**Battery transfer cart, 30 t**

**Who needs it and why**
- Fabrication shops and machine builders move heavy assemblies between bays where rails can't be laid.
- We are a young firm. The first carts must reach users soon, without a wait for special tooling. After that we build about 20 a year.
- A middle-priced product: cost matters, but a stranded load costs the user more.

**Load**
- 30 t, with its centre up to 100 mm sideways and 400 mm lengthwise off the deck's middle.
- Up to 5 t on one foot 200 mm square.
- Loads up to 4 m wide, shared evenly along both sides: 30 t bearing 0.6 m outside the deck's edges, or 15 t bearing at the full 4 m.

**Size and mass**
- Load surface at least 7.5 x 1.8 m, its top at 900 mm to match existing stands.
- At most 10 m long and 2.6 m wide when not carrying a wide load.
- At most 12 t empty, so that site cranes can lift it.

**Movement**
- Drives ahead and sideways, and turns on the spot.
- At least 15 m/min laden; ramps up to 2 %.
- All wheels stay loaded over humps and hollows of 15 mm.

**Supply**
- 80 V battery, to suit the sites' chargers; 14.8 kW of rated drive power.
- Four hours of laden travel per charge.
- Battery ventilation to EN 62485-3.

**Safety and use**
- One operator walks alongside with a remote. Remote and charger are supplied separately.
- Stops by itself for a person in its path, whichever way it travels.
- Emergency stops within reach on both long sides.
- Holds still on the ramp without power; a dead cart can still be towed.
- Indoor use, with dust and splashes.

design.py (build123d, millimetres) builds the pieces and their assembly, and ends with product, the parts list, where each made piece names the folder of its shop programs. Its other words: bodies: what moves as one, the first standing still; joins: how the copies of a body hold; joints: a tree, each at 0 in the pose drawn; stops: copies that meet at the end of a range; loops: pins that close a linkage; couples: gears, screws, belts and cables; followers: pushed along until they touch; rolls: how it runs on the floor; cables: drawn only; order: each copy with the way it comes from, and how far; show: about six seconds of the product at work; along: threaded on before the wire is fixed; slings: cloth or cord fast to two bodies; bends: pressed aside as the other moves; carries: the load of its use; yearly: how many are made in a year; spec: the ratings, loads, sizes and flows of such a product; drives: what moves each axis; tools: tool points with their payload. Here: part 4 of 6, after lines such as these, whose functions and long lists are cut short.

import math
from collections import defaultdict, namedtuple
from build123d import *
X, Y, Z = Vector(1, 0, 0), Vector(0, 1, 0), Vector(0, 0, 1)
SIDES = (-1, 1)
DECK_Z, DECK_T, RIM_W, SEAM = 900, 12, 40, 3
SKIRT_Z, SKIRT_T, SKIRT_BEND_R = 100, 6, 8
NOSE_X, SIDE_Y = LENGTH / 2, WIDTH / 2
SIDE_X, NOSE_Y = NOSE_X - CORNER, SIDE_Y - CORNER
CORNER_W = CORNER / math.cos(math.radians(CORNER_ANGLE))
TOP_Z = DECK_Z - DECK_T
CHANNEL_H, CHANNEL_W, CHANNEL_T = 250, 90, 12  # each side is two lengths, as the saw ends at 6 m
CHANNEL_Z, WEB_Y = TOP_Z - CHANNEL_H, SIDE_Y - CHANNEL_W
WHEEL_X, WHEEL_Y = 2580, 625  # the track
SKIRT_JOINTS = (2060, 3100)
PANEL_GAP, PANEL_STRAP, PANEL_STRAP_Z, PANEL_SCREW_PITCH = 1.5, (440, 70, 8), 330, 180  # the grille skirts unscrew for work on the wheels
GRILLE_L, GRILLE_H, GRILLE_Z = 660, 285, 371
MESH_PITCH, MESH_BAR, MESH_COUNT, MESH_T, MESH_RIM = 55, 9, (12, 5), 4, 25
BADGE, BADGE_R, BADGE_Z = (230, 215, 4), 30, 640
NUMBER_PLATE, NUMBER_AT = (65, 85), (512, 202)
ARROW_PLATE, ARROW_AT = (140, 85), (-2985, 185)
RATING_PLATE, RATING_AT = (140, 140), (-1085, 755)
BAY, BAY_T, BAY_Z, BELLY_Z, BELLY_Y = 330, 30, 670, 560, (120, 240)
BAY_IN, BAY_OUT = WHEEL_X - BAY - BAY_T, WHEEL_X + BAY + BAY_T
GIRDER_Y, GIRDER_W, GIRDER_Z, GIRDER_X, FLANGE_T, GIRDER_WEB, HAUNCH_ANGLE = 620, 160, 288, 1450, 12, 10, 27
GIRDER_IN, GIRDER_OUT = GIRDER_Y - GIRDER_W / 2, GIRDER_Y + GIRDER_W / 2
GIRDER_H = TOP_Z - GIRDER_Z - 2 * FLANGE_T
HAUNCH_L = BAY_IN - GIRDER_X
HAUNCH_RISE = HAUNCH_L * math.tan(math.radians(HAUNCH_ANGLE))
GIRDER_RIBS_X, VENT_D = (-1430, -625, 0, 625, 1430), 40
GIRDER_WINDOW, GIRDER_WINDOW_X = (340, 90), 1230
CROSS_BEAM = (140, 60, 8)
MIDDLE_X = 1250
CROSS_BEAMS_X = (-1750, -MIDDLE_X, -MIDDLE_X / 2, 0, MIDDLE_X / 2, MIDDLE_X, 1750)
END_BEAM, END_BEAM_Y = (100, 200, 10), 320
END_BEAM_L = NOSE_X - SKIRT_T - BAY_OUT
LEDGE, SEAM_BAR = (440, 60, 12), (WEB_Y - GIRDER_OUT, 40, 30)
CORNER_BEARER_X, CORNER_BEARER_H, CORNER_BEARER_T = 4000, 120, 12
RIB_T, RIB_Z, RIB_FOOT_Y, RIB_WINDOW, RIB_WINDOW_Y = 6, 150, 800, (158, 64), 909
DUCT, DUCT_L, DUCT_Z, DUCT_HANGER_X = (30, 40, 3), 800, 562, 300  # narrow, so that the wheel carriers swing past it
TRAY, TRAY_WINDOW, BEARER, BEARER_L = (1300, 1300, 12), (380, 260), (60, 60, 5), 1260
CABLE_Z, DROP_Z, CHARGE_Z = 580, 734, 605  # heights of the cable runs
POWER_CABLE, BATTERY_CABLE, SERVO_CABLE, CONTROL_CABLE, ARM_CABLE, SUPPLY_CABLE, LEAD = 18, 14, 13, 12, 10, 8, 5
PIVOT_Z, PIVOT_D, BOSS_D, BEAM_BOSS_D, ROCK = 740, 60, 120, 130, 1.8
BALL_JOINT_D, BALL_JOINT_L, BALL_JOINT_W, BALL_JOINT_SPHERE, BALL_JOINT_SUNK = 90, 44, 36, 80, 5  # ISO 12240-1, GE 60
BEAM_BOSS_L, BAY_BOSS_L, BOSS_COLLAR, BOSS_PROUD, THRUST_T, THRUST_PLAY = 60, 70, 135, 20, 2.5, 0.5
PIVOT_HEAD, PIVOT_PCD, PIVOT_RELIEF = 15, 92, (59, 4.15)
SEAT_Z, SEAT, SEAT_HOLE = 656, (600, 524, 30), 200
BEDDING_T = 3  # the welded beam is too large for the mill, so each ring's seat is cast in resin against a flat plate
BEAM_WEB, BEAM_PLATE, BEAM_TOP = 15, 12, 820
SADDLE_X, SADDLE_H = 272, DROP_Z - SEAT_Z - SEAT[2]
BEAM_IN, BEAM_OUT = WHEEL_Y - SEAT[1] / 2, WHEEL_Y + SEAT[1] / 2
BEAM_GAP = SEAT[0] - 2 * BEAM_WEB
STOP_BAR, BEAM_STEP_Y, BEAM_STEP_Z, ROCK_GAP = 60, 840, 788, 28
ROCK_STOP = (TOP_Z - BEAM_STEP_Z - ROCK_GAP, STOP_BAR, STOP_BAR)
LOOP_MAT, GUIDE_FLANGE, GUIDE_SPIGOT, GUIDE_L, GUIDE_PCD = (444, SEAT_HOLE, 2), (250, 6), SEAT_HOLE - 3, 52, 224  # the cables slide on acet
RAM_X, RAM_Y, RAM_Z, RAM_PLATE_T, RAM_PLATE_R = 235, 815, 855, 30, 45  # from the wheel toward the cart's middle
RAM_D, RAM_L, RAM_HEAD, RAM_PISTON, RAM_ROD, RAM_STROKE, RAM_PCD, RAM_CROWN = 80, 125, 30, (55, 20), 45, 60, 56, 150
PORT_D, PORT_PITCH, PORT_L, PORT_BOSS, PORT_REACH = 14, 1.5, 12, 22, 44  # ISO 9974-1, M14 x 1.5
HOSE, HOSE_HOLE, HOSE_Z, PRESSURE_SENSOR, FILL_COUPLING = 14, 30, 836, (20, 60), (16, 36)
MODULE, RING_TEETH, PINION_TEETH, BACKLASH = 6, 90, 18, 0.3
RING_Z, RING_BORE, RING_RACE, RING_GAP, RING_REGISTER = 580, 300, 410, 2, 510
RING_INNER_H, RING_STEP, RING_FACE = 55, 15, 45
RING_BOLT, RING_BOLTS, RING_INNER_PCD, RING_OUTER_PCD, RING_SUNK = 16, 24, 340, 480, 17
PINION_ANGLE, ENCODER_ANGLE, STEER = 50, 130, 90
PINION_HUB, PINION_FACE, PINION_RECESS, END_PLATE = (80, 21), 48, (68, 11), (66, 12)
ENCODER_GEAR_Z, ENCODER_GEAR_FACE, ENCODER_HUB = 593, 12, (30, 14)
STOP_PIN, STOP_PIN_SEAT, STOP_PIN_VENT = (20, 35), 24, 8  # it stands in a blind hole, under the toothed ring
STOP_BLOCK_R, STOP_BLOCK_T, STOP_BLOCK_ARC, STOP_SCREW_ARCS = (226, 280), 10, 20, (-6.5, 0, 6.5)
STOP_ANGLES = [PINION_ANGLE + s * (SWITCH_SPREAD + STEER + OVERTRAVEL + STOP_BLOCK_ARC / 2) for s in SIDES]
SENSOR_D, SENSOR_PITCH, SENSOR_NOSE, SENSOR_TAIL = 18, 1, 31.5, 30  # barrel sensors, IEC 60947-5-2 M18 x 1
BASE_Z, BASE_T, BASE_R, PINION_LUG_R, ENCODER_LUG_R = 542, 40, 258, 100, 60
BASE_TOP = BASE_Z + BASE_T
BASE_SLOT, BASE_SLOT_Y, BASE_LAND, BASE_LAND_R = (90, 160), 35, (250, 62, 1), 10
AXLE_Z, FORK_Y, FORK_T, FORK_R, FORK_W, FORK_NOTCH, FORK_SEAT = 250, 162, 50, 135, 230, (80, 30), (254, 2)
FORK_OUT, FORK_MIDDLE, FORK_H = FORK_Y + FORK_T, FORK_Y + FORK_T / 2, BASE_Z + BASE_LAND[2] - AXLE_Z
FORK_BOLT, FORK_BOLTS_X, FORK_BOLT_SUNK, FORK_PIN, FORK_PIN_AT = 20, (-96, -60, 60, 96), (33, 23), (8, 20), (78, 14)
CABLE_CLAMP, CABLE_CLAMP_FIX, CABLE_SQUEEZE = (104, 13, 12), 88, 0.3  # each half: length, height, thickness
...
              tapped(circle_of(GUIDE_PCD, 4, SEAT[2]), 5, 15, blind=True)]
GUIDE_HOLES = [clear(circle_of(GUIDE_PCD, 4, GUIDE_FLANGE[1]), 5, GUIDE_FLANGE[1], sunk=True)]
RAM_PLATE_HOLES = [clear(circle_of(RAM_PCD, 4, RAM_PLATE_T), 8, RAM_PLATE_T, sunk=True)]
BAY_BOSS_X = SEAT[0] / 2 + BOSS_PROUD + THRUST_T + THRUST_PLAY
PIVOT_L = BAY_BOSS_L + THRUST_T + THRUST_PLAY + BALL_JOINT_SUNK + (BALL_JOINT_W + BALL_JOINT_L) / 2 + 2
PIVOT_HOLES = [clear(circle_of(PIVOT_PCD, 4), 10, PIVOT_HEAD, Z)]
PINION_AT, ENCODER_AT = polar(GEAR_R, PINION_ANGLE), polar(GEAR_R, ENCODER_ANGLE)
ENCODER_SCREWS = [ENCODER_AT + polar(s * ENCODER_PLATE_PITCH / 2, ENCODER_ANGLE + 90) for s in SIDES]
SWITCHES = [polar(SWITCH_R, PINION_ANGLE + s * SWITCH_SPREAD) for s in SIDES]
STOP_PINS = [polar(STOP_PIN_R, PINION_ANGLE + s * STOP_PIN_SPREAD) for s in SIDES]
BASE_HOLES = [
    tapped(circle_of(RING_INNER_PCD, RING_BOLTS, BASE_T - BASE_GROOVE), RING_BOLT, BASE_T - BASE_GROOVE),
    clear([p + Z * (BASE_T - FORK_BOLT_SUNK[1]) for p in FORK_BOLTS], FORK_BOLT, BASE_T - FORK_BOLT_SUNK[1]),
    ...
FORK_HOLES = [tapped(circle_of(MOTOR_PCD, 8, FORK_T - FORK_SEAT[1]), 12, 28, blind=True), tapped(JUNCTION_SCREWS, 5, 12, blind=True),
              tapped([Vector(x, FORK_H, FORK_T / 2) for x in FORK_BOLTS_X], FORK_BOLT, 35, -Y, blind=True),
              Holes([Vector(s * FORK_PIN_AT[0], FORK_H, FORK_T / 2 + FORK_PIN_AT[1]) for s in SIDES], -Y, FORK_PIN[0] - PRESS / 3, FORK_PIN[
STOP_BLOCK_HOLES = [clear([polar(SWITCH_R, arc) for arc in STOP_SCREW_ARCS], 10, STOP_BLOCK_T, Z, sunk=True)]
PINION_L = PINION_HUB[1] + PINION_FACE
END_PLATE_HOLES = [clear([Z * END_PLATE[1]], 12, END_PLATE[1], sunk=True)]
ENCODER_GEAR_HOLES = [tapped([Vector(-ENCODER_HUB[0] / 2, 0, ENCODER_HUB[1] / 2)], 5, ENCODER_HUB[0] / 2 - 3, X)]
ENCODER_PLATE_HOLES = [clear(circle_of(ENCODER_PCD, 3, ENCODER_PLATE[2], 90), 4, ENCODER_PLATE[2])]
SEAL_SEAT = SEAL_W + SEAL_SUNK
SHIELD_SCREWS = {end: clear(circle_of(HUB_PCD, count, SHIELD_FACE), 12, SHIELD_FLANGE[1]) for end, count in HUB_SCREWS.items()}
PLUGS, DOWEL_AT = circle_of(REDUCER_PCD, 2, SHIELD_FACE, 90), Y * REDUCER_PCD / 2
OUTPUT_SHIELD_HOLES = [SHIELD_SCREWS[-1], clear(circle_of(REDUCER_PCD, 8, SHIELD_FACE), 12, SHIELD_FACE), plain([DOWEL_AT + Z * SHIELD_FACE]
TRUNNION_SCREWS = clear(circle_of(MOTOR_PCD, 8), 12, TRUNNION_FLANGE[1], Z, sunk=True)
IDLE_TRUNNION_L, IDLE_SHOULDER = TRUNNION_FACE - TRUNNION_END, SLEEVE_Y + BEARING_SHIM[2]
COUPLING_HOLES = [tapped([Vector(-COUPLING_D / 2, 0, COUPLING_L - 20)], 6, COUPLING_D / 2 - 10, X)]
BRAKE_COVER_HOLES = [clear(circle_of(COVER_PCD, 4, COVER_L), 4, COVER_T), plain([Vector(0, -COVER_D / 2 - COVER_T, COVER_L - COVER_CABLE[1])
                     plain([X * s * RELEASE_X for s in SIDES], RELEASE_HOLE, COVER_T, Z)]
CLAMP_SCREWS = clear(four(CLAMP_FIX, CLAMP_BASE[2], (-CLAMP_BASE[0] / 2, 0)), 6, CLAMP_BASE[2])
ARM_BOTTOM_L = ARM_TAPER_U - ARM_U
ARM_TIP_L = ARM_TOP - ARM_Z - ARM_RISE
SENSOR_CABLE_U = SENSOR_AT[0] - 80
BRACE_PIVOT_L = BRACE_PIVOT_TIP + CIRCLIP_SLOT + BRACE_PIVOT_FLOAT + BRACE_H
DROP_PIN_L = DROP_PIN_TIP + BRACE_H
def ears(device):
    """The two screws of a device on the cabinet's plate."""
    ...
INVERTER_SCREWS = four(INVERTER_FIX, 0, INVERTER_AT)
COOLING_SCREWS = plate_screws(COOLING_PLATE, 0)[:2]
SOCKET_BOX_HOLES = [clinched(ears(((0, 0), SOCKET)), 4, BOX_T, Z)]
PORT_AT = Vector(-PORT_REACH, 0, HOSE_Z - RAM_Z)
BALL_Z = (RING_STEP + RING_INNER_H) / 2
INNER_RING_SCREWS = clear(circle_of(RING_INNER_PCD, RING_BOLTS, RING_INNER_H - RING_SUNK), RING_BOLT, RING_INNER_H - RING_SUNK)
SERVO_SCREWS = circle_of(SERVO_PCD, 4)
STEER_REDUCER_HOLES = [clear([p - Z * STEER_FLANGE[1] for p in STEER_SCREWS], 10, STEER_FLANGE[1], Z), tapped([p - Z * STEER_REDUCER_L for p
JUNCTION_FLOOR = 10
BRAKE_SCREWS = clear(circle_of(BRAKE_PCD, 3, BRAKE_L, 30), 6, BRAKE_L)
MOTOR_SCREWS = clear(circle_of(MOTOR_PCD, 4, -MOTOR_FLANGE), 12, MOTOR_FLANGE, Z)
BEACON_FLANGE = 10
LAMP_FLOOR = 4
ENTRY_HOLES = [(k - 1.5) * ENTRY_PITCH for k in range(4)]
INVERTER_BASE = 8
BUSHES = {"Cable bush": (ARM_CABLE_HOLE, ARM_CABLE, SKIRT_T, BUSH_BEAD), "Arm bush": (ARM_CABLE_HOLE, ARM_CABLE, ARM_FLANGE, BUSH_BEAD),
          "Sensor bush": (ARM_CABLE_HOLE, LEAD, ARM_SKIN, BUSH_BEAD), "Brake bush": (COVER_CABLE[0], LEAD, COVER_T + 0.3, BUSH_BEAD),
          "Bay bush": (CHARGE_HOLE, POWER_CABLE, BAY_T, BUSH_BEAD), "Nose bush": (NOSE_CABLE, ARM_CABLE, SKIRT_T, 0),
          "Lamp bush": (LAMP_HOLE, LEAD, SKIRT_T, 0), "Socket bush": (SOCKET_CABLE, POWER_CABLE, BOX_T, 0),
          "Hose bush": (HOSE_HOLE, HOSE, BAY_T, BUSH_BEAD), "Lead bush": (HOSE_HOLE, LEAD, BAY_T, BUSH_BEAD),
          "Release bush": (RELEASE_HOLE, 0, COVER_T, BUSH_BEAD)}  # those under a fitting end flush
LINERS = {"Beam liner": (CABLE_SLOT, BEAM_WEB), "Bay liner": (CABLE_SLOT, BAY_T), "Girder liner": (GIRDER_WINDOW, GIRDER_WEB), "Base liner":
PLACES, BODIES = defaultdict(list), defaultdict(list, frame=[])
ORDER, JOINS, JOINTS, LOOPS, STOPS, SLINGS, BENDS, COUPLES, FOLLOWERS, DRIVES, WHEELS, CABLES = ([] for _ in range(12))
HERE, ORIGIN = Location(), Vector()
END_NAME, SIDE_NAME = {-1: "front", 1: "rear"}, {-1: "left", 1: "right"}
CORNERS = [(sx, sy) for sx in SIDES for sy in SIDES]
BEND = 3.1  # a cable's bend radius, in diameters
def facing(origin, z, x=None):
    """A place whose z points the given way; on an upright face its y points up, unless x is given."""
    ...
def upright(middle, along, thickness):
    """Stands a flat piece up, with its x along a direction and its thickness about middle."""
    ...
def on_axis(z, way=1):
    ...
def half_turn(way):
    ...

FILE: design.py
class Bench:
    """Where pieces are put together: its own coordinates, the body that they move with, and its steps in order."""

    def __init__(self, origin=HERE, body="frame", steps=ORDER):
        self.origin, self.body, self.steps = origin, body, steps

    def on(self, where=HERE, body=None):
        return Bench(self.origin * where, body or self.body, self.steps)

    def aside(self, where=HERE, body=None):
        return Bench(self.origin * where, body or self.body, [])

    def point(self, point):
        return (self.origin * Pos(Vector(point))).position

    def way(self, direction):
        return self.point(direction) - self.point(ORIGIN)

    def copy(self, piece, where=HERE, body=None, **joins):
        PLACES[piece].append(self.origin * where)
        name = f"{piece}-{len(PLACES[piece])}"
        BODIES[body or self.body].append(name)
        JOINS.extend([name, other, kind] for kind, others in joins.items() for other in others)
        return name

    def step(self, names, *moves):
        """moves: the straight moves that would take the copies out again."""
        moves = [self.way(move) for move in moves]
        words = {"path": moves} if len(moves) > 1 else {"from": moves[0].normalized(), "travel": moves[0].length} if moves else {}
        self.steps.append({"put": names, **words})
        return names

    def put(self, piece, where=HERE, *moves, body=None, **joins):
        return self.step([self.copy(piece, where, body, **joins)], *moves)[0]

    def unit(self, pieces, where=HERE, *moves):
        return self.step([self.copy(piece, where) for piece in pieces], *moves)

    def mount(self, name, group, *moves):
        self.steps.append({"group": name, "steps": group.steps})
        self.step([f"@{name}"], *moves)

    def screws(self, kind, d, length, points, along=-Z):
        return self.step([self.copy(f"{kind} screw M{d}x{length}", facing(point, -along)) for point in points], -along * (length + 5))

    def screw_up(self, kind, d, length, holes, lift=0):
        return self.screws(kind, d, length, [point - holes.along * lift for point in holes.points], holes.along)

    def clinch(self, d, holes, sheet, far_side=False):
        way = holes.along if far_side else -holes.along
        self.step([self.copy(f"Clinch nut M{d}", facing(point + way * holes.depth * far_side, way), press=[sheet]) for point in holes.points], way * 5)

    def line(self, kind, at, outward, wall, along=None):
        self.put(f"{kind} liner", facing(at, outward, along), outward * (LINERS[f"{kind} liner"][1] + 5), press=[wall])

    def bush(self, kind, at, outward, wall):
        *_, thickness, bead = BUSHES[f"{kind} bush"]
        self.put(f"{kind} bush", facing(at, outward), outward * (thickness + 5), **{"snap" if bead else "press": [wall]})

    def hinge(self, name, at, axis, on=None, kind="hinge", **words):
        JOINTS.append({"name": name, "type": kind, "on": on or self.body, "moves": name, "at": self.point(at), "axis": self.way(axis), **words})

    def route(self, *points):
        return [(self.body, self.point(point)) for point in points]


def cable(d, route, finish="black rubber"):
    """Lays a cable along a route of corners, and rounds each."""
    ways = [(b - a).normalized() for (_, a), (_, b) in zip(route, route[1:])]
    through = [[*route[0], ways[0]]]
    for (body, corner), into, out in zip(route[1:], ways, ways[1:]):
        cut = BEND * d * math.tan(math.radians(into.get_angle(out)) / 2)
        through += [[body, corner - into * cut, into], [body, corner + out * cut, out]] if cut > 0.1 else [[body, corner, out]]
    CABLES.append({"d": d, "finish": finish, "through": through + [[*route[-1], ways[-1]]]})


CART = Bench()


# ---------------------------------------------------------------- the frame is MAG welded, and painted as one

RIBS_X = [0, *[s * abs(box.x + t * (box.width / 2 + SHIM[2] + RIB_T / 2)) for box in (CABINET, DRIVE_BOX) for s in SIDES for t in SIDES]]
SKIRT_Y, BEARER_Z = SIDE_Y - SKIRT_T, GIRDER_Z - TRAY[2] - BEARER[1] / 2
DUCT_Y = SKIRT_Y - DUCT[0] / 2
ARMS = [(x, sy, du) for x, du in ((-HINGE_X, 1), (MIDDLE_HINGE_X, 1), (HINGE_X, -1)) for sy in SIDES]


def side_of(x):
    return 1 if x > 0 else -1


def corner_face(sx, sy):
    """The cut corner's outer face: from its middle on the floor, with z outward."""
    return facing((sx * (NOSE_X + SIDE_X) / 2, sy * (NOSE_Y + SIDE_Y) / 2, 0), Vector(sx, sy, 0).normalized())


def arm_place(x, sy, du):
    return facing((x, sy * HINGE_Y, 0), Z, X * du)


def brace_lug_place(hole, nose):
    return facing(hole + Z * (BRACE_Z - BRACE_LUG_T / 2), Z, nose)


def ram_place(sx, sy):
    """The top of a ram, with x toward the cart's middle."""
    return facing((sx * (WHEEL_X - RAM_X), sy * RAM_Y, RAM_Z), Z, -X * sx)

def weld_girder(sy):
    bench, foot, web_y = CART.aside(Pos(0, sy * GIRDER_Y, 0)), GIRDER_Z + FLANGE_T, sy * (GIRDER_W - GIRDER_WEB) / 2
    bottom = bench.put("Girder bottom", Pos(0, 0, foot - FLANGE_T / 2))
    inner = bench.put("Girder web", upright((0, -web_y, foot), X, GIRDER_WEB), Z * 100, weld=[bottom])
    for x in sorted((*GIRDER_RIBS_X, MIDDLE_HINGE_X)):
        bench.put("Girder rib", upright((x, 0, foot + GIRDER_H / 2), Y, GIRDER_WEB), Y * sy * 200, weld=[bottom, inner])
    webs = {-1: inner, 1: bench.put("Girder web", upright((0, web_y, foot), X, GIRDER_WEB), Y * sy * 100, weld=[bottom])}
    haunches = {}
    for sx in SIDES:
        middle = (sx * (GIRDER_X + HAUNCH_L / 2), 0, foot + HAUNCH_RISE / 2 - FLANGE_T / 2 / math.cos(math.radians(HAUNCH_ANGLE)))
        slope = bench.put("Girder slope", Pos(middle) * half_turn(sx) * Rot(0, -HAUNCH_ANGLE, 0), X * sx * 100, weld=[bottom])
        for s in SIDES:
            haunches[sx, s] = bench.put("Girder haunch", upright((sx * GIRDER_X, s * web_y, foot), X * sx, GIRDER_WEB), Y * s * sy * 100, weld=[slope, webs[s]])
    top = bench.put("Girder top", Pos(0, 0, TOP_Z - FLANGE_T / 2), Z * 100, weld=[*webs.values(), *haunches.values()])
    CART.mount(f"{SIDE_NAME[sy]} girder", bench, *[Y * 300] * (sy > 0))
    return {"bottom": bottom, "top": top, "webs": webs, "haunches": haunches}


def weld_frame():
    """Gives the copies that later pieces are fixed to."""
    girders = {sy: weld_girder(sy) for sy in SIDES}
    wall = lambda x, sy, s: girders[sy]["haunches"][side_of(x), s] if abs(x) > GIRDER_X else girders[sy]["webs"][s]
    cross_beam = lambda x: facing((x - CROSS_BEAM[1] / 2, 0, TOP_Z - CROSS_BEAM[0] / 2), X)
    beams = {x: CART.put("Cross beam", cross_beam(x), Z * 200, weld=[wall(x, sy, -1) for sy in SIDES]) for x in CROSS_BEAMS_X}
    tray = CART.put("Battery tray", Pos(0, 0, GIRDER_Z - TRAY[2]), -Z * 100, weld=[girders[sy]["bottom"] for sy in SIDES])
    bearers = {}
    for x in CRATES_X:
        bearers[x] = CART.put("Tray bearer", Pos(x, 0, BEARER_Z) * Rot(0, 0, 90), -Z * 100, weld=[tray])
    bay_beam = lambda sx, s: upright((sx * (WHEEL_X + s * (BAY + BAY_T / 2)), 0, 0), Y, BAY_T)
    bays = {(sx, -1): CART.put("Bay beam", bay_beam(sx, -1), X * sx * 100, weld=[girders[sy]["haunches"][sx, s] for sy, s in CORNERS]) for sx in SIDES}
    channels = {}
    for sx, sy in CORNERS:
        butt = [channels[-1, sy]] if sx > 0 else []
        piece = "Side channel" if sx < 0 else "Left vented channel" if sy < 0 else "Right vented channel"
        channels[sx, sy] = CART.put(piece, facing((sx * SIDE_X / 2, sy * WEB_Y, CHANNEL_Z + CHANNEL_H / 2), Y * sy), Y * sy * 200, weld=[bays[sx, -1], *butt])
    ribs = {(x, sy): CART.put("Outer rib", upright((x, 0, 0), Y * sy, RIB_T), -Z * 800, weld=[channels[side_of(x), sy], *[wall(x, sy, 1)] * (abs(x) < BAY_IN)]) for x in RIBS_X for sy in SIDES}
    for sy in SIDES:
        CART.put("Hinge rib", upright((MIDDLE_HINGE_X, 0, 0), Y * sy, HINGE_RIB_T), -Z * 800, weld=[channels[1, sy], girders[sy]["webs"][1]])
        for sx in SIDES:
            CART.put("Seam bar", Pos(sx * MIDDLE_X, sy * (GIRDER_OUT + WEB_Y) / 2, TOP_Z - SEAM_BAR[2] / 2) * Rot(0, 0, 90), Z * 50, weld=[channels[sx, sy], girders[sy]["top"]])
    end_beams, nose_beams = {}, {}
    for sx in SIDES:
        bays[sx, 1] = CART.put("Bay beam", bay_beam(sx, 1), Z * 400, weld=[channels[sx, sy] for sy in SIDES])
        for s in SIDES:
            CART.put("Bay boss", facing((sx * (WHEEL_X + s * BAY_BOSS_X), 0, PIVOT_Z), X * sx * s), X * sx * s * 100, weld=[bays[sx, s]])
        for sy in SIDES:
            end_beams[sx, sy] = CART.put("End beam", Pos(sx * (BAY_OUT + END_BEAM_L / 2), sy * END_BEAM_Y, TOP_Z - END_BEAM[1] / 2), Z * 300, weld=[bays[sx, 1]])
        row = [channels[sx, -1], end_beams[sx, -1], end_beams[sx, 1], channels[sx, 1]]
        for k in range(3):
            CART.put("Hinge beam", Pos(sx * HINGE_X, (k - 1) * 2 * END_BEAM_Y, TOP_Z - END_BEAM[1] / 2) * Rot(0, 0, 90), Z * 250, weld=row[k:k + 2])
        nose_beams[sx] = CART.put("Short cross beam", half_turn(sx) * cross_beam(NOSE_X - SKIRT_T - CROSS_BEAM[1] / 2), Z * 200, weld=row[1:3])
    stops = {}
    for sx, sy in CORNERS:
        for s in SIDES:
            place = Pos(sx * WHEEL_X + s * (BAY - STOP_BAR / 2), sy * (WEB_Y - STOP_BAR / 2), TOP_Z - ROCK_STOP[0] / 2) * Rot(0, 90, 0)
            stops[sx, s, sy] = CART.put("Rock stop", place, Z * 100, weld=[channels[sx, sy], bays[sx, sx * s]])
        CART.put("Ram plate", ram_place(sx, sy) * Rot(0, 0, -45 - 45 * sx * sy), Z * 100, weld=[channels[sx, sy], bays[sx, -1], stops[sx, -sx, sy]])
        CART.put("Lifting block", facing((sx * LIFT_X, sy * (WEB_Y + CHANNEL_T + LIFT_BLOCK / 2), CHANNEL_Z + CHANNEL_H / 2), Y * sy, Z), Y * sy * 100, weld=[channels[sx, sy]])
    posts = {(x, sy): CART.put("Hinge post", upright((x, sy * (WEB_Y + CHANNEL_T), 0), Y * sy, POST_W), Y * sy * 100, weld=[channels[side_of(x), sy]]) for x, sy, _ in ARMS}
    blocks = {(x, sy): CART.on(arm_place(x, sy, du)).put("Left hinge block" if du == sy else "Right hinge block", Pos(0, 0, BLOCK_Z), Y * du * sy * 200, weld=[posts[x, sy]]) for x, sy, du in ARMS}
    brace_lugs = {}
    for x, sy, du in ARMS:  # a brace turns on the first lug, and is parked on the second; a jig places both from the block's bore
        out = Y * du * sy
        brace_lugs[x, sy] = [CART.on(arm_place(x, sy, du)).put("Brace lug", brace_lug_place(X * u + out * BRACE_V, out), out * 150, weld=[channels[side_of(x), sy]])
                             for u in (BRACE_U, BRACE_U + BRACE_L)]
    return {"girders": girders, "beams": beams, "bays": bays, "channels": channels, "ribs": ribs, "end beams": end_beams, "nose beams": nose_beams,
            "stops": stops, "posts": posts, "blocks": blocks, "bearers": bearers, "brace lugs": brace_lugs}


def weld_skirts(frame):
    channels, ribs = frame["channels"], frame["ribs"]
    faces = {sx: CART.put("End face", facing((sx * (NOSE_X - SKIRT_T), 0, 0), X * sx), X * sx * 100, weld=[frame["nose beams"][sx], *[frame["end beams"][sx, sy] for sy in SIDES]]) for sx in SIDES}
    middles, corners, ledges, rims = {}, {}, {}, {}
    for sx, sy in CORNERS:
        channel_, out = channels[sx, sy], Y * sy * 100
        skirt = upright((0, sy * (SIDE_Y - SKIRT_T / 2), 0), X * sx, SKIRT_T)
        piece = "Rear skirt" if sx > 0 else "Panel skirt" if sy < 0 else "Front skirt"
        middles[sx, sy] = CART.put(piece, skirt, out, weld=[channel_, *[ribs[x, sy] for x in RIBS_X if 0 < sx * x < SKIRT_JOINTS[0]]])
        for x in ((-CABINET.x - CABINET.width / 2) / 2, *[-CABINET.x] * (sx > 0)):
            CART.put("Cable duct", Pos(sx * x, sy * DUCT_Y, DUCT_Z), -out / 5, -Z * 600, weld=[middles[sx, sy]])
        hangers = [CART.put("Duct hanger", Pos(sx * WHEEL_X + s * DUCT_HANGER_X, sy * DUCT_Y, CHANNEL_Z - DUCT_HANGER[0] / 2) * Rot(0, 90, 0), out, weld=[channel_]) for s in SIDES]
        CART.put("Cable duct", Pos(sx * WHEEL_X, sy * DUCT_Y, DUCT_Z), out, weld=hangers)
        corner = CART.on(corner_face(sx, sy))
        piece = "Left corner skirt" if sx != sy else "Hatch corner skirt" if sx < 0 else "Right corner skirt"
        corners[sx, sy] = corner.put(piece, Pos(sx * sy * CORNER_W / 2, 0, 0) * Rot(0, 180, 0), Z * 100,
                                     weld=[channel_, faces[sx], *[ribs[x, sy] for x in RIBS_X if sx * x > SKIRT_JOINTS[1]]])
        bearer = CART.put("Corner bearer", upright((sx * CORNER_BEARER_X, sy * (END_BEAM_Y + END_BEAM[0] / 2), TOP_Z), Y * sy, CORNER_BEARER_T), Z * 150,
                          weld=[frame["end beams"][sx, sy], corners[sx, sy]])
        ledges[sx, sy] = corner.put("Corner ledge", facing((0, TOP_Z - LEDGE[2] / 2, -SKIRT_T - LEDGE[1] / 2), Y, X), Y * 100, weld=[corners[sx, sy], bearer])
        for x, s, skirts in zip(SKIRT_JOINTS, SIDES, (middles, corners)):
            CART.put("Panel strap", facing((sx * x, sy * (SKIRT_Y - PANEL_STRAP[2] / 2), PANEL_STRAP_Z), Y * sy, Z * -s * sx * sy), -out, weld=[skirts[sx, sy]])
        rims[sx, sy] = CART.put("Side rim", Pos(sx * SIDE_X / 2, sy * (SIDE_Y - RIM_W / 2), TOP_Z + DECK_T / 2), Z * 100, weld=[channel_])
    for sx in SIDES:
        CART.put("Nose rim", Pos(0, 0, TOP_Z) * half_turn(sx), Z * 100, weld=[faces[sx], *[piece[sx, sy] for piece in (corners, ledges) for sy in SIDES]])
        CART.put("Badge", facing((sx * NOSE_X, 0, BADGE_Z), X * sx), X * sx * 50, weld=[faces[sx]])
    for x, sy, _ in ARMS:  # a mandrel through the block holds head and foot in line
        at, skirts = (side_of(x), sy), corners if abs(x) == HINGE_X else middles
        for piece, z, sheet in (("Hinge foot", FOOT_Z, skirts[at]), ("Hinge head", HEAD_Z, rims[at])):
            CART.put(piece, facing((x, sy * HINGE_Y, z), Z, -Y * sy), Y * sy * 100, weld=[sheet, channels[at], frame["posts"][x, sy]])
    socket_box = HATCH_FACE.put("Socket box", Pos(HATCH_U, SOCKET_BOX_Z, -SKIRT_T - SOCKET_BOX[2]), -Z * 100, weld=[corners[-1, -1]])
    frame.update(faces=faces, middles=middles, corners=corners, rims=rims, ledges=ledges, socket_box=socket_box)


def line_cable_ways(frame):
    for sy, s in CORNERS:
        CART.line("Girder", (-GIRDER_WINDOW_X, sy * (GIRDER_Y + s * GIRDER_W / 2), CABLE_Z), Y * sy * s, frame["girders"][sy]["webs"][s])
    for sx, sy in CORNERS:
        CART.line("Bay", (sx * BAY_OUT, sy * WHEEL_Y, DROP_Z), X * sx, frame["bays"][sx, 1])
        CART.bush("Hose", (sx * BAY_IN, sy * RAM_Y, HOSE_Z), -X * sx, frame["bays"][sx, -1])
    for sy in SIDES:
        CART.bush("Lead", (-BAY_OUT, sy * RAM_Y, HOSE_Z), -X, frame["bays"][-1, 1])
    for s, x in zip(SIDES, (BAY_IN, BAY_OUT)):
        CART.bush("Bay", (-x, 0, CHARGE_Z), -X * s, frame["bays"][-1, s])


HATCH_FACE = CART.on(corner_face(-1, -1) * Pos(-CORNER_W / 2, 0, 0))


# ---------------------------------------------------------------- wheel beams and wheel modules

AXLE = facing(Z * AXLE_Z, Y, X)


def fit_ram(sx, sy):
    """Gives its plunger."""
    name, ram = f"{END_NAME[sx]} {SIDE_NAME[sy]} ram", CART.on(ram_place(sx, sy))
    _, plunger = ram.step([ram.copy("Ram case"), ram.copy("Ram plunger", body=name)], -Z * 250)
    ram.screw_up("Sunk", 8, 45, RAM_PLATE_HOLES[0])
    ram.hinge(name, -Z * RAM_L, Z, kind="slide", range=[s * RAM_STROKE / 2 for s in SIDES])
    return plunger


def fit_wheel_beam(sx, frame, rams):
    """Both beams rock on their pivots, which carry the weight; a ram bears on each end."""
    name, cart = f"{END_NAME[sx]} rocker", CART.on(Pos(sx * WHEEL_X, 0, 0))
    bench = cart.aside(body=name)
    seats = [bench.put("Ring seat", Pos(0, sy * WHEEL_Y, SEAT_Z) * half_turn(sx), *[Y * 100] * (sy > 0)) for sy in SIDES]
    webs = [bench.put("Beam web", upright((s * (SEAT[0] - BEAM_WEB) / 2, 0, 0), Y, BEAM_WEB), X * s * 100, weld=seats) for s in SIDES]
    bench.put("Beam plate", Pos(0, 0, SEAT_Z), -Z * 100, weld=webs + seats)
    for sy in SIDES:
        bench.put("Beam bulkhead", upright((0, sy * (BEAM_IN - BEAM_PLATE / 2), (SEAT_Z + BEAM_TOP) / 2), X, BEAM_PLATE), Z * 250, weld=webs)
    bench.put("Beam plate", Pos(0, 0, BEAM_TOP - BEAM_PLATE), Z * 100, weld=webs)
    face = SEAT[0] / 2 + BOSS_PROUD
    pivots = [facing((0, 0, PIVOT_Z), X * s) for s in SIDES]
    bosses = [bench.on(pivot).put("Beam boss", on_axis(face - BEAM_BOSS_L), Z * 100, weld=[web]) for pivot, web in zip(pivots, webs)]
    for pivot, boss in zip(pivots, bosses):
        bearing = bench.on(pivot * on_axis(face - BALL_JOINT_SUNK - BALL_JOINT_W / 2))
        bearing.step([bearing.copy("Pivot bearing outer", press=[boss]), bearing.copy("Pivot bearing inner", body="frame")], Z * 60)
    for sy, seat in zip(SIDES, seats):
        bench.steps.append({"put": [bench.copy("Ring bedding", Pos(0, sy * WHEEL_Y, SEAT_Z - BEDDING_T), glue=[seat])], "in_place": "poured"})
        bench.line("Beam", (sx * BEAM_GAP / 2, sy * WHEEL_Y, DROP_Z), -X * sx, webs[sx > 0])
        bench.put("Loop mat", Pos(0, sy * WHEEL_Y, SEAT_Z + SEAT[2]), Z * 150)
        guide = bench.on(Pos(0, sy * WHEEL_Y, SEAT_Z + SEAT[2] + LOOP_MAT[2]))
        guide.put("Cable guide", HERE, Z * 200)
        guide.screw_up("Sunk", 5, 20, GUIDE_HOLES[0])
        FOLLOWERS.append({"joint": f"{END_NAME[sx]} {SIDE_NAME[sy]} ram", "between": [rams[sx, sy], seat], "toward": -1})
    cart.mount(f"{END_NAME[sx]} wheel beam", bench, -Z * 900)
    for pivot in pivots:
        cart.on(pivot).put("Thrust washer", on_axis(BAY_BOSS_X - THRUST_T), Y * 250)
        pin = cart.on(pivot * on_axis(BAY_BOSS_X + BAY_BOSS_L + PIVOT_HEAD, -1))
        pin.put("Pivot pin", HERE, -Z * (PIVOT_L + 10))
        pin.screw_up("Cap", 10, 30, PIVOT_HOLES[0])
    cart.hinge(name, Z * PIVOT_Z, X, range=[-ROCK, ROCK], holds_by="load" if sx > 0 else [rams[sx, -1], seats[0]])
    STOPS.extend({"joint": name, "at": sy * ROCK, "between": [webs[0], frame["stops"][sx, -1, sy]]} for sy in SIDES)
    return name


def pipe_rams(boxes):
    """A hose of bore 6 joins the two rams of each side, which are filled to 60 bar with the deck level. So the beams can only rock against
    each other: all four wheels follow the floor, the deck does not roll, and each beam takes half of the roll moment.
    The full 30 t is rated with its centre within 120 sideways and 500 lengthwise of the deck's middle (12.9 t on a wheel), or 240 sideways
    at mid length; 15 t within 450 and 1500 (1.4 t on the lightest wheel). The cart does not drive if the sides differ by over 185 bar."""
    for sy in SIDES:
        ends = {sx: CART.on(ram_place(sx, sy)) for sx in SIDES}
        for sx, piece in zip(SIDES, ("Pressure sensor", "Fill coupling")):
            ends[sx].put(piece, facing(PORT_AT, -X), -X * (PORT_L + 5))
        cable(HOSE, [point for sx in SIDES for point in ends[sx].route((PORT_REACH, 0, PORT_AT.Z))])
        box, hand, depth = boxes[-1, sy], -sy, 130
        way_in = hand * (DRIVE_ENTRIES[0] + ENTRY_HOLES[3])
        turn, wall, y, z = -BAY_OUT - 70, box.point((way_in, 0, 0)).X, sy * (GIRDER_OUT - 20), CABLE_Z + 80
        behind = CART.route((turn, sy * RAM_Y, HOSE_Z), (turn, y, z), (wall, y, z), (wall, y, CABLE_Z))
        cable(LEAD, ends[-1].route(PORT_AT - X * PRESSURE_SENSOR[1]) + behind + box.route((way_in, CABLE_Z - DRIVE_BOX.z, depth), *to_board(hand, "control", depth, 9)))


def build_wheel(name, axle):
    """Wheel, reducer, bearings and seals, packed with grease; z runs along the axle toward the motor. The rim is clamped by its flange."""
    carrier, wheel, rotor = axle.body, f"{name} wheel", f"{name} rotor"
    bench = axle.aside(body=wheel)
    bench.put("Wheel hub", on_axis(RIM_FLANGE - HUB_L / 2))
    _, tread = bench.step([bench.copy("Wheel rim"), bench.copy("Wheel tread")], -Z * WHEEL_W)
    for s, piece in zip(SIDES, ("Output shield", "Drive shield")):
        group = bench.aside()
        end = group.on(on_axis(s * SHIELD_Y, s))
        shield = end.put(piece)
        end.put("O-ring", on_axis(CORD_Z), -Z * 30, press=[shield])
        bearing = end.on(on_axis(SHIELD_LIP[1]))
        bearing.step([bearing.copy("Bearing cup", press=[shield]), bearing.copy("Bearing rollers"), bearing.copy("Bearing cone", body=carrier)], Z * SHIELD_L)
        end.put("Hub seal", on_axis(SHIELD_L - SEAL_SEAT), Z * 30, press=[shield])
        sleeve = end.put("Seal sleeve", on_axis(CONE_Y - SHIELD_Y), Z * 30, body=carrier)
        end.put("Sleeve O-ring", on_axis(CONE_Y - SHIELD_Y + SLEEVE_GROOVE[1] + SLEEVE_GROOVE[2] / 2), Z * 30, body=carrier, press=[sleeve])
        if s < 0:
            end.put("Dowel", Pos(DOWEL_AT - Z * DOWEL_PROUD), -Z * DOWEL[1], press=[shield])
            _, output, sun = group.step([group.copy(f"Wheel reducer {part}", body=body) for part, body in (("case", carrier), ("output", wheel), ("input", rotor))], Z * 50)
            end.screw_up("Cap", 12, 70, OUTPUT_SHIELD_HOLES[1])  # class 10.9 at 110 N m: they clamp the degreased faces, which carry the torque
        else:
            end.step([end.copy("Grease plug", Pos(p)) for p in PLUGS], Z * 20)
        bench.mount(f"{name} {piece.lower()}", group, Z * s * HUB_L)
        bench.on(on_axis(s * SHIELD_Y, s)).screw_up("Cap", 12, 40 + RIM_FLANGE * (s < 0), SHIELD_SCREWS[s])
    axle.mount(f"{name} wheel and hub", bench, -Z * (WHEEL_W + 50))
    for body in (wheel, rotor):
        JOINTS.append({"name": body, "type": "hinge", "on": carrier, "moves": body, "at": axle.point(ORIGIN), "axis": Y})
    COUPLES.append({"follows": rotor, "drive": wheel, "ratio": REDUCER_RATIO, "between": [sun, output], "unit": True})
    WHEELS.append([wheel, tread])


def fit_carrier(name, module, axle):
    """The wheel is slid onto the drive trunnion, the idle one follows in its side plate, and the base is set on both."""
    for s, piece in ((1, "Drive trunnion"), (-1, "Idle trunnion")):
        leg = module.aside()
        plate_ = leg.on(facing((0, s * FORK_Y, AXLE_Z), Y * s))
        side = plate_.put("Carrier side")
        plate_.step([plate_.copy("Carrier dowel", facing(p - Y * FORK_PIN[1] / 2, Y, X), press=[side]) for p in FORK_HOLES[3].points], Y * FORK_PIN[1])
        end = leg.on(AXLE * on_axis(s * TRUNNION_FACE, -s))
        end.put(piece, HERE, -Z * TRUNNION_FACE)
        end.screw_up("Sunk", 12, 45, TRUNNION_SCREWS)
        if s < 0:
            end.put("Bearing shim", on_axis(TRUNNION_FACE - IDLE_SHOULDER), Z * 70)
            build_wheel(name, axle)
        module.mount(f"{name} {piece.lower()} side", leg, *[-Y * 100] * (s < 0))
    module.put("Cable tray", on_axis(CABLE_TRAY_Z), Z * 50)
    top = module.on(Pos(0, 0, BASE_Z))
    base = top.put("Carrier base", HERE, Z * 50)
    top.screw_up("Cap", FORK_BOLT, 50, BASE_HOLES[1])
    top.line("Base", (0, BASE_SLOT_Y, BASE_T), Z, base, Y)
    return base


def fit_cable_clamps(module):
    """They slide in between base and tray, and are tightened on the cables with the module in the cart."""
    for y, past_end, past_side in zip(CABLE_CLAMPS_Y, (-90, 300), (110, 60)):  # round the brake; round the motor
        for s in SIDES:
            module.put("Cable clamp", facing((0, y + s * CABLE_CLAMP[2] / 2, BASE_Z - CABLE_CLAMP[1]), -Y * s, X), Y * past_end, -Z * BASE_Z)
        for s in SIDES:
            module.put("Button screw M6x40", facing((s * CABLE_CLAMP_FIX / 2, y, CABLE_TRAY_Z), -Z), -Z * 45, X * s * past_side, -Z * BASE_Z)


def fit_traction(name, axle):
    """Motor, coupling and key turn the sun shaft, whose far end carries the brake."""
    rotor = f"{name} rotor"
    shaft = axle.aside(body=rotor)
    sun_shaft = shaft.put("Sun shaft", on_axis(SHAFT_ENDS[0]))
    shaft.step([shaft.copy("Shaft bearing inner", on_axis(-TRUNNION_FACE), press=[sun_shaft]), shaft.copy("Shaft bearing outer", on_axis(-TRUNNION_FACE), axle.body)], -Z * 70)
    for y, length, d in SHAFT_KEYS:
        shaft.put(f"Key 8x7x{length}", facing((d / 2 - KEY_SUNK, 0, y), X, Z), X * 20, press=[sun_shaft])
    axle.mount(f"{name} sun shaft", shaft, -Z * (SHAFT_ENDS[1] + TRUNNION_FACE + 10))
    brake = axle.on(on_axis(-TRUNNION_FACE, -1))
    brake.step([brake.copy("Brake body"), brake.copy("Brake disc", body=rotor)], Z * 50)
    brake.screw_up("Cap", 6, 75, BRAKE_SCREWS)
    cover = axle.on(on_axis(-TRUNNION_FACE - COVER_L))
    cup = cover.put("Brake cover", HERE, -Z * (COVER_L + 5))
    cover.bush("Brake", BRAKE_COVER_HOLES[1].points[0], -Y, cup)
    for point in BRAKE_COVER_HOLES[2].points:
        cover.bush("Release", point, -Z, cup)
    cover.screws("Button", 4, 8, circle_of(COVER_PCD, 4, COVER_L - COVER_T), Z)
    motor, flange = axle.aside(), on_axis(TRUNNION_FACE, -1)
    drive = motor.step([motor.copy("Traction motor", flange), motor.copy("Traction rotor", flange, rotor), motor.copy("Motor encoder", flange)])[:2]
    coupling = motor.on(on_axis(COUPLING_Y), rotor)
    coupling.put("Coupling", HERE, -Z * MOTOR_SHAFT[1])
    coupling.screw_up("Set", 6, 8, COUPLING_HOLES[0], -1)
    axle.mount(f"{name} traction motor", motor, Z * 120)
    axle.on(flange).screw_up("Cap", 12, 30, MOTOR_SCREWS)
    # 2.2 kW at 1450 rpm is 14.5 Nm; through 125:1 at 90 %
    DRIVES.append({"joint": f"{name} wheel", "by": drive, "rated": 1630, "peak": 4000, "speed": 69, "brake": True})

def fit_steering(name, module, beam):
    """The pinion walks round the outer ring, which is bolted to the wheel beam."""
    steer, pinion, rotor, pickup = module.body, f"{name} pinion", f"{name} steering rotor", f"{name} encoder"
    drive_at, tooth = Pos(PINION_AT + Z * BASE_Z), Rot(0, 0, PINION_ANGLE + 180)
    drive = module.aside(drive_at)
    _, output, sun = drive.step([drive.copy("Steering reducer case"), drive.copy("Steering reducer output", tooth, pinion), drive.copy("Steering reducer input", body=rotor)])
    servo = drive.on(on_axis(-STEER_REDUCER_L))
    motor = servo.step([servo.copy("Steering motor"), servo.copy("Steering rotor", body=rotor)], -Z * 70)
    servo.screws("Cap", 8, 25, [p - Z * SERVO_FLANGE for p in SERVO_SCREWS], Z)
    shaft = drive.on(on_axis(STEER_COLLAR) * tooth, pinion)
    gear_ = shaft.put("Pinion", HERE, Z * 100)
    end = shaft.on(on_axis(PINION_L - PINION_RECESS[1]))
    end.put("Pinion end plate", HERE, Z * 30)
    end.screw_up("Sunk", 12, 35, END_PLATE_HOLES[0])
    slew = module.aside(Pos(0, 0, RING_Z))
    *_, toothed = slew.step([*[slew.copy(f"Slewing {part}") for part in ("inner ring", "balls", "seal")], slew.copy("Slewing outer ring", body=beam)])
    for angle in STOP_ANGLES:
        block = slew.on(Rot(0, 0, angle) * Pos(0, 0, RING_STEP - STOP_BLOCK_T), beam)
        block.put("Stop block", HERE, -Z * 30)
        block.screw_up("Sunk", 10, 25, STOP_BLOCK_HOLES[0])
    module.mount(f"{name} slewing ring", slew, Z * 100)
    module.on(Pos(0, 0, RING_Z)).screw_up("Cap", RING_BOLT, 65, INNER_RING_SCREWS)
    module.mount(f"{name} steering drive", drive, -Z * 110)  # it drops out again, pinion and all, for service
    module.on(drive_at).screw_up("Cap", 10, 35, STEER_REDUCER_HOLES[0])
    encoder = module.aside(Pos(ENCODER_AT + Z * BASE_TOP) * Rot(0, 0, ENCODER_ANGLE + 90))
    encoder.put("Encoder plate")
    encoder.step([encoder.copy("Steering encoder"), encoder.copy("Encoder shaft", body=pickup)], -Z * 60)
    encoder.screw_up("Cap", 4, 12, ENCODER_PLATE_HOLES[0])
    module.mount(f"{name} steering encoder", encoder, Z * 120)
    module.screws("Cap", 6, 16, [p + Z * (BASE_TOP + ENCODER_PLATE[2]) for p in ENCODER_SCREWS])
    wheel = module.on(Pos(ENCODER_AT + Z * ENCODER_GEAR_Z) * Rot(0, 0, ENCODER_ANGLE + 180), pickup)
    small_gear = wheel.put("Encoder gear", HERE, Z * 60)
    wheel.screw_up("Set", 5, 10, ENCODER_GEAR_HOLES[0], -ENCODER_FLAT[0])
    module.hinge(steer, Z * (RING_Z + BALL_Z), Z, beam, range=[-STEER, STEER])
    for body, at in ((pinion, PINION_AT + Z * BASE_Z), (rotor, PINION_AT + Z * (BASE_Z - STEER_REDUCER_L)), (pickup, ENCODER_AT + Z * BASE_TOP)):
        module.hinge(body, at, Z)
    COUPLES.extend({"follows": body, "drive": steer, "ratio": RING_TEETH / PINION_TEETH, "between": [copy, toothed]} for body, copy in ((pinion, gear_), (pickup, small_gear)))
    COUPLES.append({"follows": rotor, "drive": pinion, "ratio": STEER_RATIO, "between": [sun, output], "unit": True})
    # 1.5 kW at 1500 rpm is 9.5 Nm; through 145:1 and 5:1 at 87 %. The inverter limits the peak to 1750 Nm at the reducer, 50 MPa on the splines
    DRIVES.append({"joint": steer, "by": motor, "rated": 6000, "peak": 8500, "speed": 12, "brake": True})


def fit_module(sx, sy, beam):
    """Its screws are of class 10.9 or better, and are set with threadlocker."""
    name = f"{END_NAME[sx]} {SIDE_NAME[sy]}"
    cart = CART.on(Pos(sx * WHEEL_X, sy * WHEEL_Y, 0) * half_turn(-sy), beam)
    module = cart.aside(body=f"{name} steer")
    axle = module.on(AXLE)
    base = fit_carrier(name, module, axle)
    module.step([module.copy("Stop pin", Pos(p + Z * (BASE_TOP - STOP_PIN_SEAT - 1.2)), press=[base]) for p in STOP_PINS], Z * STOP_PIN[1])
    module.step([module.copy("Limit switch", facing(p + Z * BASE_Z, -Z)) for p in SWITCHES], -Z * (LIMIT_NOSE + 10))
    junction = module.on(facing((JUNCTION_AT[0], FORK_OUT, JUNCTION_AT[1]), Y))
    junction.put("Junction box", HERE, Z * 50)
    junction.screws("Cap", 5, 20, [Vector(0, s * JUNCTION_PITCH / 2, JUNCTION_FLOOR) for s in SIDES])
    fit_steering(name, module, beam)
    fit_traction(name, axle)
    cart.mount(f"{name} module", module, -Z * 700)
    cart.on(Pos(0, 0, SEAT_Z)).screw_up("Cap", RING_BOLT, 60, SEAT_HOLES[0])
    fit_cable_clamps(cart.on(body=module.body))
    clamp = cart.on(Pos(-sx * sy * SADDLE_X, 0, DROP_Z))
    for s, piece in zip(SIDES, ("Cable saddle", "Cable clamp")):
        clamp.put(piece, facing(-X * s * CABLE_CLAMP[2] / 2, X * s, Y), Z * 200)
    clamp.screws("Cap", 6, 75, [Vector(0, s * CABLE_CLAMP_FIX / 2, CABLE_CLAMP[1]) for s in SIDES])
    return module


# ---------------------------------------------------------------- outriggers, hatch, lamps and scanners

def fit_clamp(name, bench, keeper):
    """Lifting the lever folds the toggle, and draws the plunger out of the keeper. Gives the joint value that frees the arm, and the copies that hold."""
    bodies = plunger, lever, link = [f"{name} {part}" for part in ("plunger", "lever", "link")]
    parts = [bench.copy(f"Clamp {part}", body=body) for part, body in zip(("base", "plunger", "lever", "link"), (None, *bodies))]
    bench.step(parts, Z * 50)
    bench.screw_up("Button", 6, 12, CLAMP_SCREWS)
    at_plunger, knee, at_base = [Vector(x, 0, z) for x, z in zip(CLAMP_PINS, (PLUNGER_Z, CLAMP_KNEE_Z, PLUNGER_Z))]
    bench.hinge(plunger, at_plunger, -X, kind="slide")
    # The pad's push on the plunger holds the knee down on its stop
    bench.hinge(lever, at_plunger, Y, plunger, range=[0, CLAMP_OPEN], holds_by=[parts[2], parts[0]])
    bench.hinge(link, at_base, -Y)
    LOOPS.append({"between": [lever, link], "at": bench.point(knee), "axis": bench.way(Y)})
    return {"after": {lever: CLAMP_OPEN}, "holds_by": [parts[1], keeper]}


def fit_latch(name, kind, latch, bench, catch):
    """x points from the lever's pivot to the catch. Gives the joint values that free it, and the copies that hold."""
    lever, bail = f"{name} latch", f"{name} bail"
    parts = [bench.copy(f"{kind} latch {part}", body=body) for part, body in (("base", None), ("lever", lever), ("bail", bail))]
    bench.step(parts, X * latch.wire, Z * 50)
    bench.screws("Button", latch.screw, 2 * latch.screw, [p + Z * latch.sheet for p in latch_screws(latch)])
    bench.hinge(lever, Z * latch.pivot, Y, range=[0, LATCH_OPEN], holds_by=[parts[1], parts[0]], after={bail: BAIL_OPEN})
    bench.hinge(bail, (-latch.crank, 0, latch.bail), -Y, lever, slack=True)
    return {"after": {lever: LATCH_OPEN, bail: BAIL_OPEN}, "holds_by": [parts[2], catch]}


def fit_catch(kind, latch, bench):
    catch = bench.put(f"{kind} catch", HERE, Z * 30)
    bench.screws("Button", latch.screw, 2 * latch.screw, [p + Z * CATCH_T for p in catch_screws(latch)])
    return catch


def fit_button(kind, head, bench, panel, body=None):
    parts = bench.step([bench.copy(f"{kind} barrel"), bench.copy(f"{kind} {head}", body=body)], Z * 30)
    bench.put(f"{kind} nut", on_axis(-panel, -1), -Z * 60)
    bench.put(f"{kind} contacts", HERE, -Z * 60)
    return parts


def fit_brace(arm, cart, hand, parking_lug, stops):
    """The drop pin is lifted by its knob, led round with the brace, and let fall through the open arm's lug."""
    name, pin_name = f"{arm} brace", f"{arm} drop pin"
    pivot = cart.on(Pos(BRACE_U, hand * BRACE_V, BRACE_Z - (BRACE_GAP - BRACE_LUG_T) / 2))  # the upper strap lies on the lugs
    brace = pivot.aside(body=name)
    web = brace.put("Brace web", Pos(BRACE_L / 2, 0, 0))
    straps = [brace.put("Brace strap", on_axis(s * BRACE_GAP / 2, s), Z * s * 50, weld=[web]) for s in SIDES]  # stitch welded, with a mandrel through each pair of holes
    pivot.mount(name, brace, Y * hand * 150)
    tip = BRACE_H / 2 - BRACE_PIVOT_L
    axle = pivot.put("Brace pivot", on_axis(tip), Z * (BRACE_PIVOT_L + 5), Y * hand * 150)  # greased
    pivot.put("Circlip", on_axis(tip + BRACE_PIVOT_TIP), -Z * 20, Y * hand * 150, snap=[axle])
    pin = pivot.put("Drop pin", Pos(BRACE_L, 0, BRACE_H / 2 - DROP_PIN_L), Z * (DROP_PIN_L + 5), Y * hand * 150, body=pin_name)
    pivot.hinge(name, ORIGIN, Z * hand, range=BRACE_SWING, after={f"{arm} lever": CLAMP_OPEN, arm: ARM_OPEN, pin_name: DROP_PIN_LIFT}, holds_by=[pin, parking_lug])
    pivot.hinge(pin_name, X * BRACE_L, Z, name, kind="slide", range=[0, DROP_PIN_L], comes_out=True)
    STOPS.extend({"joint": name, "at": at, "between": [straps[1], stop]} for at, stop in zip(BRACE_SWING, stops))
    STOPS.append({"joint": pin_name, "at": 0, "between": [pin, straps[1]]})


def fit_arm(x, sy, du, frame):
    name, hand = f"{'middle' if x == MIDDLE_HINGE_X else END_NAME[side_of(x)]} {SIDE_NAME[sy]} arm", du * sy
    cart, out = CART.on(arm_place(x, sy, du)), Y * hand
    arm, middle, pocket = cart.aside(body=name), (ARM_Z + ARM_TOP) / 2, hand * (ARM_WEB + ARM_POCKET) / 2
    root = arm.put("Arm root", Pos(ROOT_U + ROOT_T / 2, 0, middle) * Rot(0, 90, 0))
    upper = arm.put("Upper lug", Pos(0, 0, UPPER_LUG_Z), -X * 100, weld=[root])
    keepers, pads = [], []
    for way, keeper in ((-X, "Arm keeper"), (out, "Wide arm keeper")):  # folded, open
        face = arm.on(facing(way * KNUCKLE / 2, Z, way.cross(Z)))
        keepers.append(face.put(keeper, on_axis(ARM_KEEPER_Z), Y * 50, weld=[upper]))
        cap = face.put("Keeper cap", on_axis(KEEPER_CAP_Z), Y * 50, weld=[upper])
        pads.append(face.put("Keeper pad", Pos(0, PLUNGER_Z, KEEPER_CAP_Z), -Z * 30, glue=[cap]))
    arm.put("Lower lug", Pos(0, 0, LOWER_LUG_Z), -X * 100, weld=[root])
    web = arm.put("Arm web", upright(ORIGIN, X, ARM_WEB), X * 100, weld=[root])
    top = arm.put("Arm top", Pos((ARM_U + ARM_L) / 2, 0, ARM_TOP - ARM_FLANGE / 2), Z * 50, weld=[root, web])
    bottom = arm.put("Arm bottom", Pos(ARM_U + ARM_BOTTOM_L / 2, 0, ARM_Z + ARM_FLANGE / 2), -Z * 50, weld=[root, web])
    slope_z = ARM_Z + ARM_FLANGE + ARM_RISE / 2 - ARM_FLANGE / 2 / math.cos(math.radians(ARM_TAPER))
    slope = arm.put("Arm slope", Pos((ARM_TAPER_U + ARM_L) / 2, 0, slope_z) * Rot(0, -ARM_TAPER, 0), -Z * 80, weld=[web, bottom])
    tip = arm.put("Arm tip", Pos(ARM_L + ARM_RIB / 2, 0, ARM_TOP - ARM_TIP_L / 2) * Rot(0, 90, 0), X * 50, weld=[top, web, slope])
    bulkhead = arm.put("Arm bulkhead", upright((ARM_SKIN_U - ARM_RIB / 2, pocket, middle), out, ARM_RIB), out * 60, weld=[web, top, bottom])
    arm.put("Arm rib", Pos((ARM_U + ARM_SKIN_U - ARM_RIB) / 2, pocket, middle), out * 60, weld=[web, root, bulkhead])
    skin = arm.put("Arm skin", upright(out * (ARM_W - ARM_SKIN) / 2, X, ARM_SKIN), out * 50, weld=[top, bottom, slope, tip])
    rib_v = -hand * (ARM_WEB + BRACE_RIB[1]) / 2
    ribs = [arm.put("Brace rib", Pos(BRACE_ARM_U + s * (BRACE_LUG_L + BRACE_RIB[2]) / 2, rib_v, middle) * Rot(0, 90, 0), -out * 60, weld=[web, top, bottom]) for s in SIDES]
    # The arm's lug is tacked at the trial fit, pinned to the brace, with the plunger in the middle of its keeper
    arm.put("Brace lug", brace_lug_place(X * BRACE_ARM_U + out * BRACE_ARM_V, -out), -out * 60, weld=[web, *ribs])
    arm.put("Stop hood", facing((STOP_AT[0], hand * (ARM_W + STOP_HOOD[1]) / 2, STOP_AT[1] + HOOD_RISE), -Z, -X * hand), out * 50, weld=[skin])
    lug_ = facing((SENSOR_AT[0], hand * ARM_W / 2, SENSOR_AT[1]), X, -Z * hand)
    arm.put("Sensor lug", lug_, out * 50, weld=[skin])
    arm.put("Arm sensor", lug_ * Pos(0, SENSOR_V, 0) * on_axis(0, -1), -X * 50)
    arm.bush("Sensor", (SENSOR_CABLE_U, hand * ARM_W / 2, SENSOR_AT[1]), out, skin)
    arm.bush("Cable", (ARM_SKIN_U - ARM_RIB, hand * ARM_CABLE_V, ARM_CABLE_Z), -X, bulkhead)
    arm.bush("Arm", (ARM_CABLE_U, hand * ARM_CABLE_V, ARM_Z), -Z, bottom)
    cart.bush("Cable", (SKIRT_CABLE_AT[0], hand * (SIDE_Y - HINGE_Y), SKIRT_CABLE_AT[1]), out, frame["corners" if abs(x) == HINGE_X else "middles"][side_of(x), sy])
    fit_button("Stop button", "mushroom", arm.on(facing((STOP_AT[0], hand * ARM_W / 2, STOP_AT[1]), out)), ARM_SKIN)
    fit_brace(name, cart, hand, frame["brace lugs"][x, sy][1], (frame["channels"][side_of(x), sy], web))
    cart.put("Hinge washer", Pos(0, 0, BLOCK_Z + BLOCK_T), out * 100)
    cart.mount(name, arm, out * 200)
    for k in range(KNUCKLE_SHIMS):
        cart.put("Hinge washer", Pos(0, 0, LOWER_LUG_Z + LOWER_LUG_T + k * KNUCKLE_GAP), out * 100)
    cart.put("Hinge pin", Pos(0, 0, FOOT_Z + FOOT_FLOOR), Z * 300)  # greased
    cart.screws("Set", 12, PIN_SCREW_L, [out * (HINGE_PIN / 2 + PIN_SCREW_L) + Z * PIN_SCREW_Z], -out)  # with threadlocker
    latched = fit_clamp(name, cart.on(facing((-KNUCKLE / 2, 0, BLOCK_Z + BLOCK_T), -X, Z)), keepers[0])
    BENDS.extend([pad, latched["holds_by"][0]] for pad in pads)
    cart.hinge(name, Z * PIN_SCREW_Z, Z * hand, range=ARM_SWING, **latched)
    STOPS.append({"joint": name, "at": ARM_SWING[0], "between": [top, frame["rims"][side_of(x), sy]]})
    STOPS.append({"joint": name, "at": ARM_SWING[1], "between": [root, frame["blocks"][x, sy]]})
    v, (stop_u, stop_z), (sensor_u, sensor_z) = hand * ARM_CABLE_V, STOP_AT, SENSOR_AT
    outside = hand * (ARM_W / 2 + SENSOR_V)
    cable(LEAD, arm.route((sensor_u - SENSOR_TAIL, outside, sensor_z), (SENSOR_CABLE_U, outside, sensor_z), (SENSOR_CABLE_U, v, sensor_z), (stop_u, v, sensor_z), (stop_u, v, stop_z - 15)))
    inside = arm.route((stop_u - 15, v, stop_z), (ARM_TAPER_U, v, stop_z), (ARM_TAPER_U - 200, v, ARM_CABLE_Z), (ARM_CABLE_U, v, ARM_CABLE_Z), (ARM_CABLE_U, v, SKIRT_CABLE_AT[1] + 45))
    # The cable slides in the skirt's grommet, and takes the slack for the swing from its bend behind the skirt
    return inside + cart.route((SKIRT_CABLE_AT[0], -hand * 10, SKIRT_CABLE_AT[1]))


def fit_hatch(frame):
    face, skirt = HATCH_FACE, frame["corners"][-1, -1]
    socket_ = face.on(Pos(HATCH_U, SOCKET_BOX_Z, BOX_T - SKIRT_T - SOCKET_BOX[2]))
    socket_.bush("Socket", -Z * BOX_T, -Z, frame["socket_box"])
    socket_.on(on_axis(-BOX_T)).clinch(4, SOCKET_BOX_HOLES[0], frame["socket_box"])
    socket_.put("Charging socket", HERE, Z * 150)
    socket_.screws("Button", 4, 10, [p + Z * DEVICE_EAR[1] for p in ears(((0, 0), SOCKET))])
    face.put("Hatch", Pos(HATCH_U, HATCH_Z, -SKIRT_T), Z * 50, body="hatch")
    for u in HINGES_U:
        hinge = face.on(Pos(u, BUTT_Z, 0))
        hinge.step([hinge.copy("Hinge fixed leaf"), hinge.copy("Hinge moving leaf", body="hatch")], Z * 30)
        for side, body in zip(SIDES, ("frame", "hatch")):
            hinge.on(body=body).screws("Button", 4, 8, [Vector(s * BUTT_FIX[1], side * BUTT_FIX[0], BUTT_HINGE[2]) for s in SIDES])
    latch = facing((HATCH_U, HATCH_LATCH_Z, 0), Z, Y)
    catch = fit_catch("Hatch", HATCH_LATCH, face.on(latch * Pos(CATCH_Z - HATCH_LATCH_Z, 0, 0)))
    face.hinge("hatch", (HATCH_U, BUTT_Z, BUTT_KNUCKLE / 2), X, range=HATCH_SWING, **fit_latch("hatch", "Hatch", HATCH_LATCH, face.on(latch, "hatch"), catch))
    for colour, z in zip(LAMP_COLOURS, LAMPS_Z):
        lamp = face.on(Pos(LAMP_AT[0], z, 0))
        lamp.bush("Lamp", -Z * SKIRT_T, -Z, skirt)
        lamp.unit([f"{colour} lamp bar", f"{colour} lamp lenses"], HERE, Z * 30)
        lamp.screws("Button", 3, 10, [Vector(s * LAMP_FIX / 2, 0, LAMP_FLOOR) for s in SIDES])
    face.put("Number plate", Pos(*NUMBER_AT), Z * 20, glue=[skirt])
    CART.put("Rating plate", facing((RATING_AT[0], -WEB_Y - CHANNEL_T, RATING_AT[1]), -Y), -Y * 100, glue=[frame["channels"][-1, -1]])


def fit_grille(sx, sy):
    cart = CART.on(facing((sx * WHEEL_X, sy * SKIRT_Y, 0), Y * sy))
    panel = cart.aside()
    skirt = panel.put("Grille skirt")
    panel.put("Grille", Pos(0, GRILLE_Z, -MESH_T), -Z * 100, weld=[skirt])
    if sx < 0 and sy < 0:
        panel.put("Arrow plate", Pos(ARROW_AT[0] + WHEEL_X, ARROW_AT[1], SKIRT_T), Z * 20, glue=[skirt])
    cart.mount(f"{END_NAME[sx]} {SIDE_NAME[sy]} grille", panel, Z * 200)
    cart.screw_up("Sunk", 8, 16, PANEL_SCREWS)


def fit_antenna():
    face = CART.on(facing((-ANTENNA_AT[0], SIDE_Y, ANTENNA_AT[1]), Y))
    face.put("Antenna", HERE, Z * 30)
    face.put("Antenna nut", on_axis(-SKIRT_T, -1), -Z * 12)


def fit_nose(sx, frame):
    face = CART.on(facing((sx * NOSE_X, 0, 0), X * sx))
    for z in (BEACON_Z, SCANNER_Z):
        face.bush("Nose", (0, z, -SKIRT_T), -Z, frame["faces"][sx])
    beacon = face.on(Pos(0, BEACON_Z, 0))
    beacon.unit(["Beacon base", "Beacon lens"], HERE, Z * 30)
    beacon.screws("Cap", 5, 16, circle_of(BEACON_PCD, 3, BEACON_FLANGE, 90))
    face.unit(["Scanner housing", "Scanner window", "Scanner cap"], Pos(0, SCANNER_Z, 0), Z * 30)
    face.screws("Cap", 5, 16, four(SCANNER_FIX, -SKIRT_T, (0, SCANNER_Z)), Z)
    guard = face.aside()
    back = guard.put("Guard frame", Pos(0, GUARD_Z, 0))
    guard.put("Guard hood", facing((0, GUARD_TOP, GUARD_T + GUARD_L / 2), -Y, X), Z * 50, weld=[back])
    guard.put("Guard foot", facing((0, SKIRT_Z + GUARD_FOOT, GUARD_T), -Y, X), Z * 50, weld=[back])
    face.mount(f"{END_NAME[sx]} guard", guard, Z * 200)
    face.screws("Cap", 8, 16, four(GUARD_FIX, -SKIRT_T, (0, GUARD_Z)), Z)


# ---------------------------------------------------------------- enclosures, battery and deck

BOARD_TOP = PLATE_FACE + STANDOFF + BOARD[2]


def handed(hand, point, z=0):
    return Vector(hand * Vector(point).X, Vector(point).Y, z)


def plate_place(hand):
    """The same plate serves both hands, turned over."""
    return Pos(0, 0, BOX_T + PLATE_T / 2) * Rot(0, 90 - 90 * hand, 0) * Pos(0, 0, -PLATE_T / 2)


def fit_drive(bench, hand):
    bench.put("Cooling plate", plate_place(hand), Z * BOX_DEPTH)
    bench.screws("Cap", 6, 16, [handed(hand, p, PLATE_FACE) for p in COOLING_SCREWS])
    bench.put("Inverter", Pos(handed(hand, INVERTER_AT, PLATE_FACE)), Z * BOX_DEPTH)
    bench.screws("Cap", 6, 25, [handed(hand, p, PLATE_FACE + INVERTER_BASE) for p in INVERTER_SCREWS])
    board = bench.on(Pos(handed(hand, BOARD_AT)) * half_turn(hand))
    board.step([board.copy("Standoff", Pos(p)) for p in four(BOARD_FIX, PLATE_FACE)], Z * 20)
    board.put("Interface board", Pos(0, 0, PLATE_FACE + STANDOFF), Z * BOX_DEPTH)
    board.screws("Button", 3, 6, four(BOARD_FIX, BOARD_TOP))
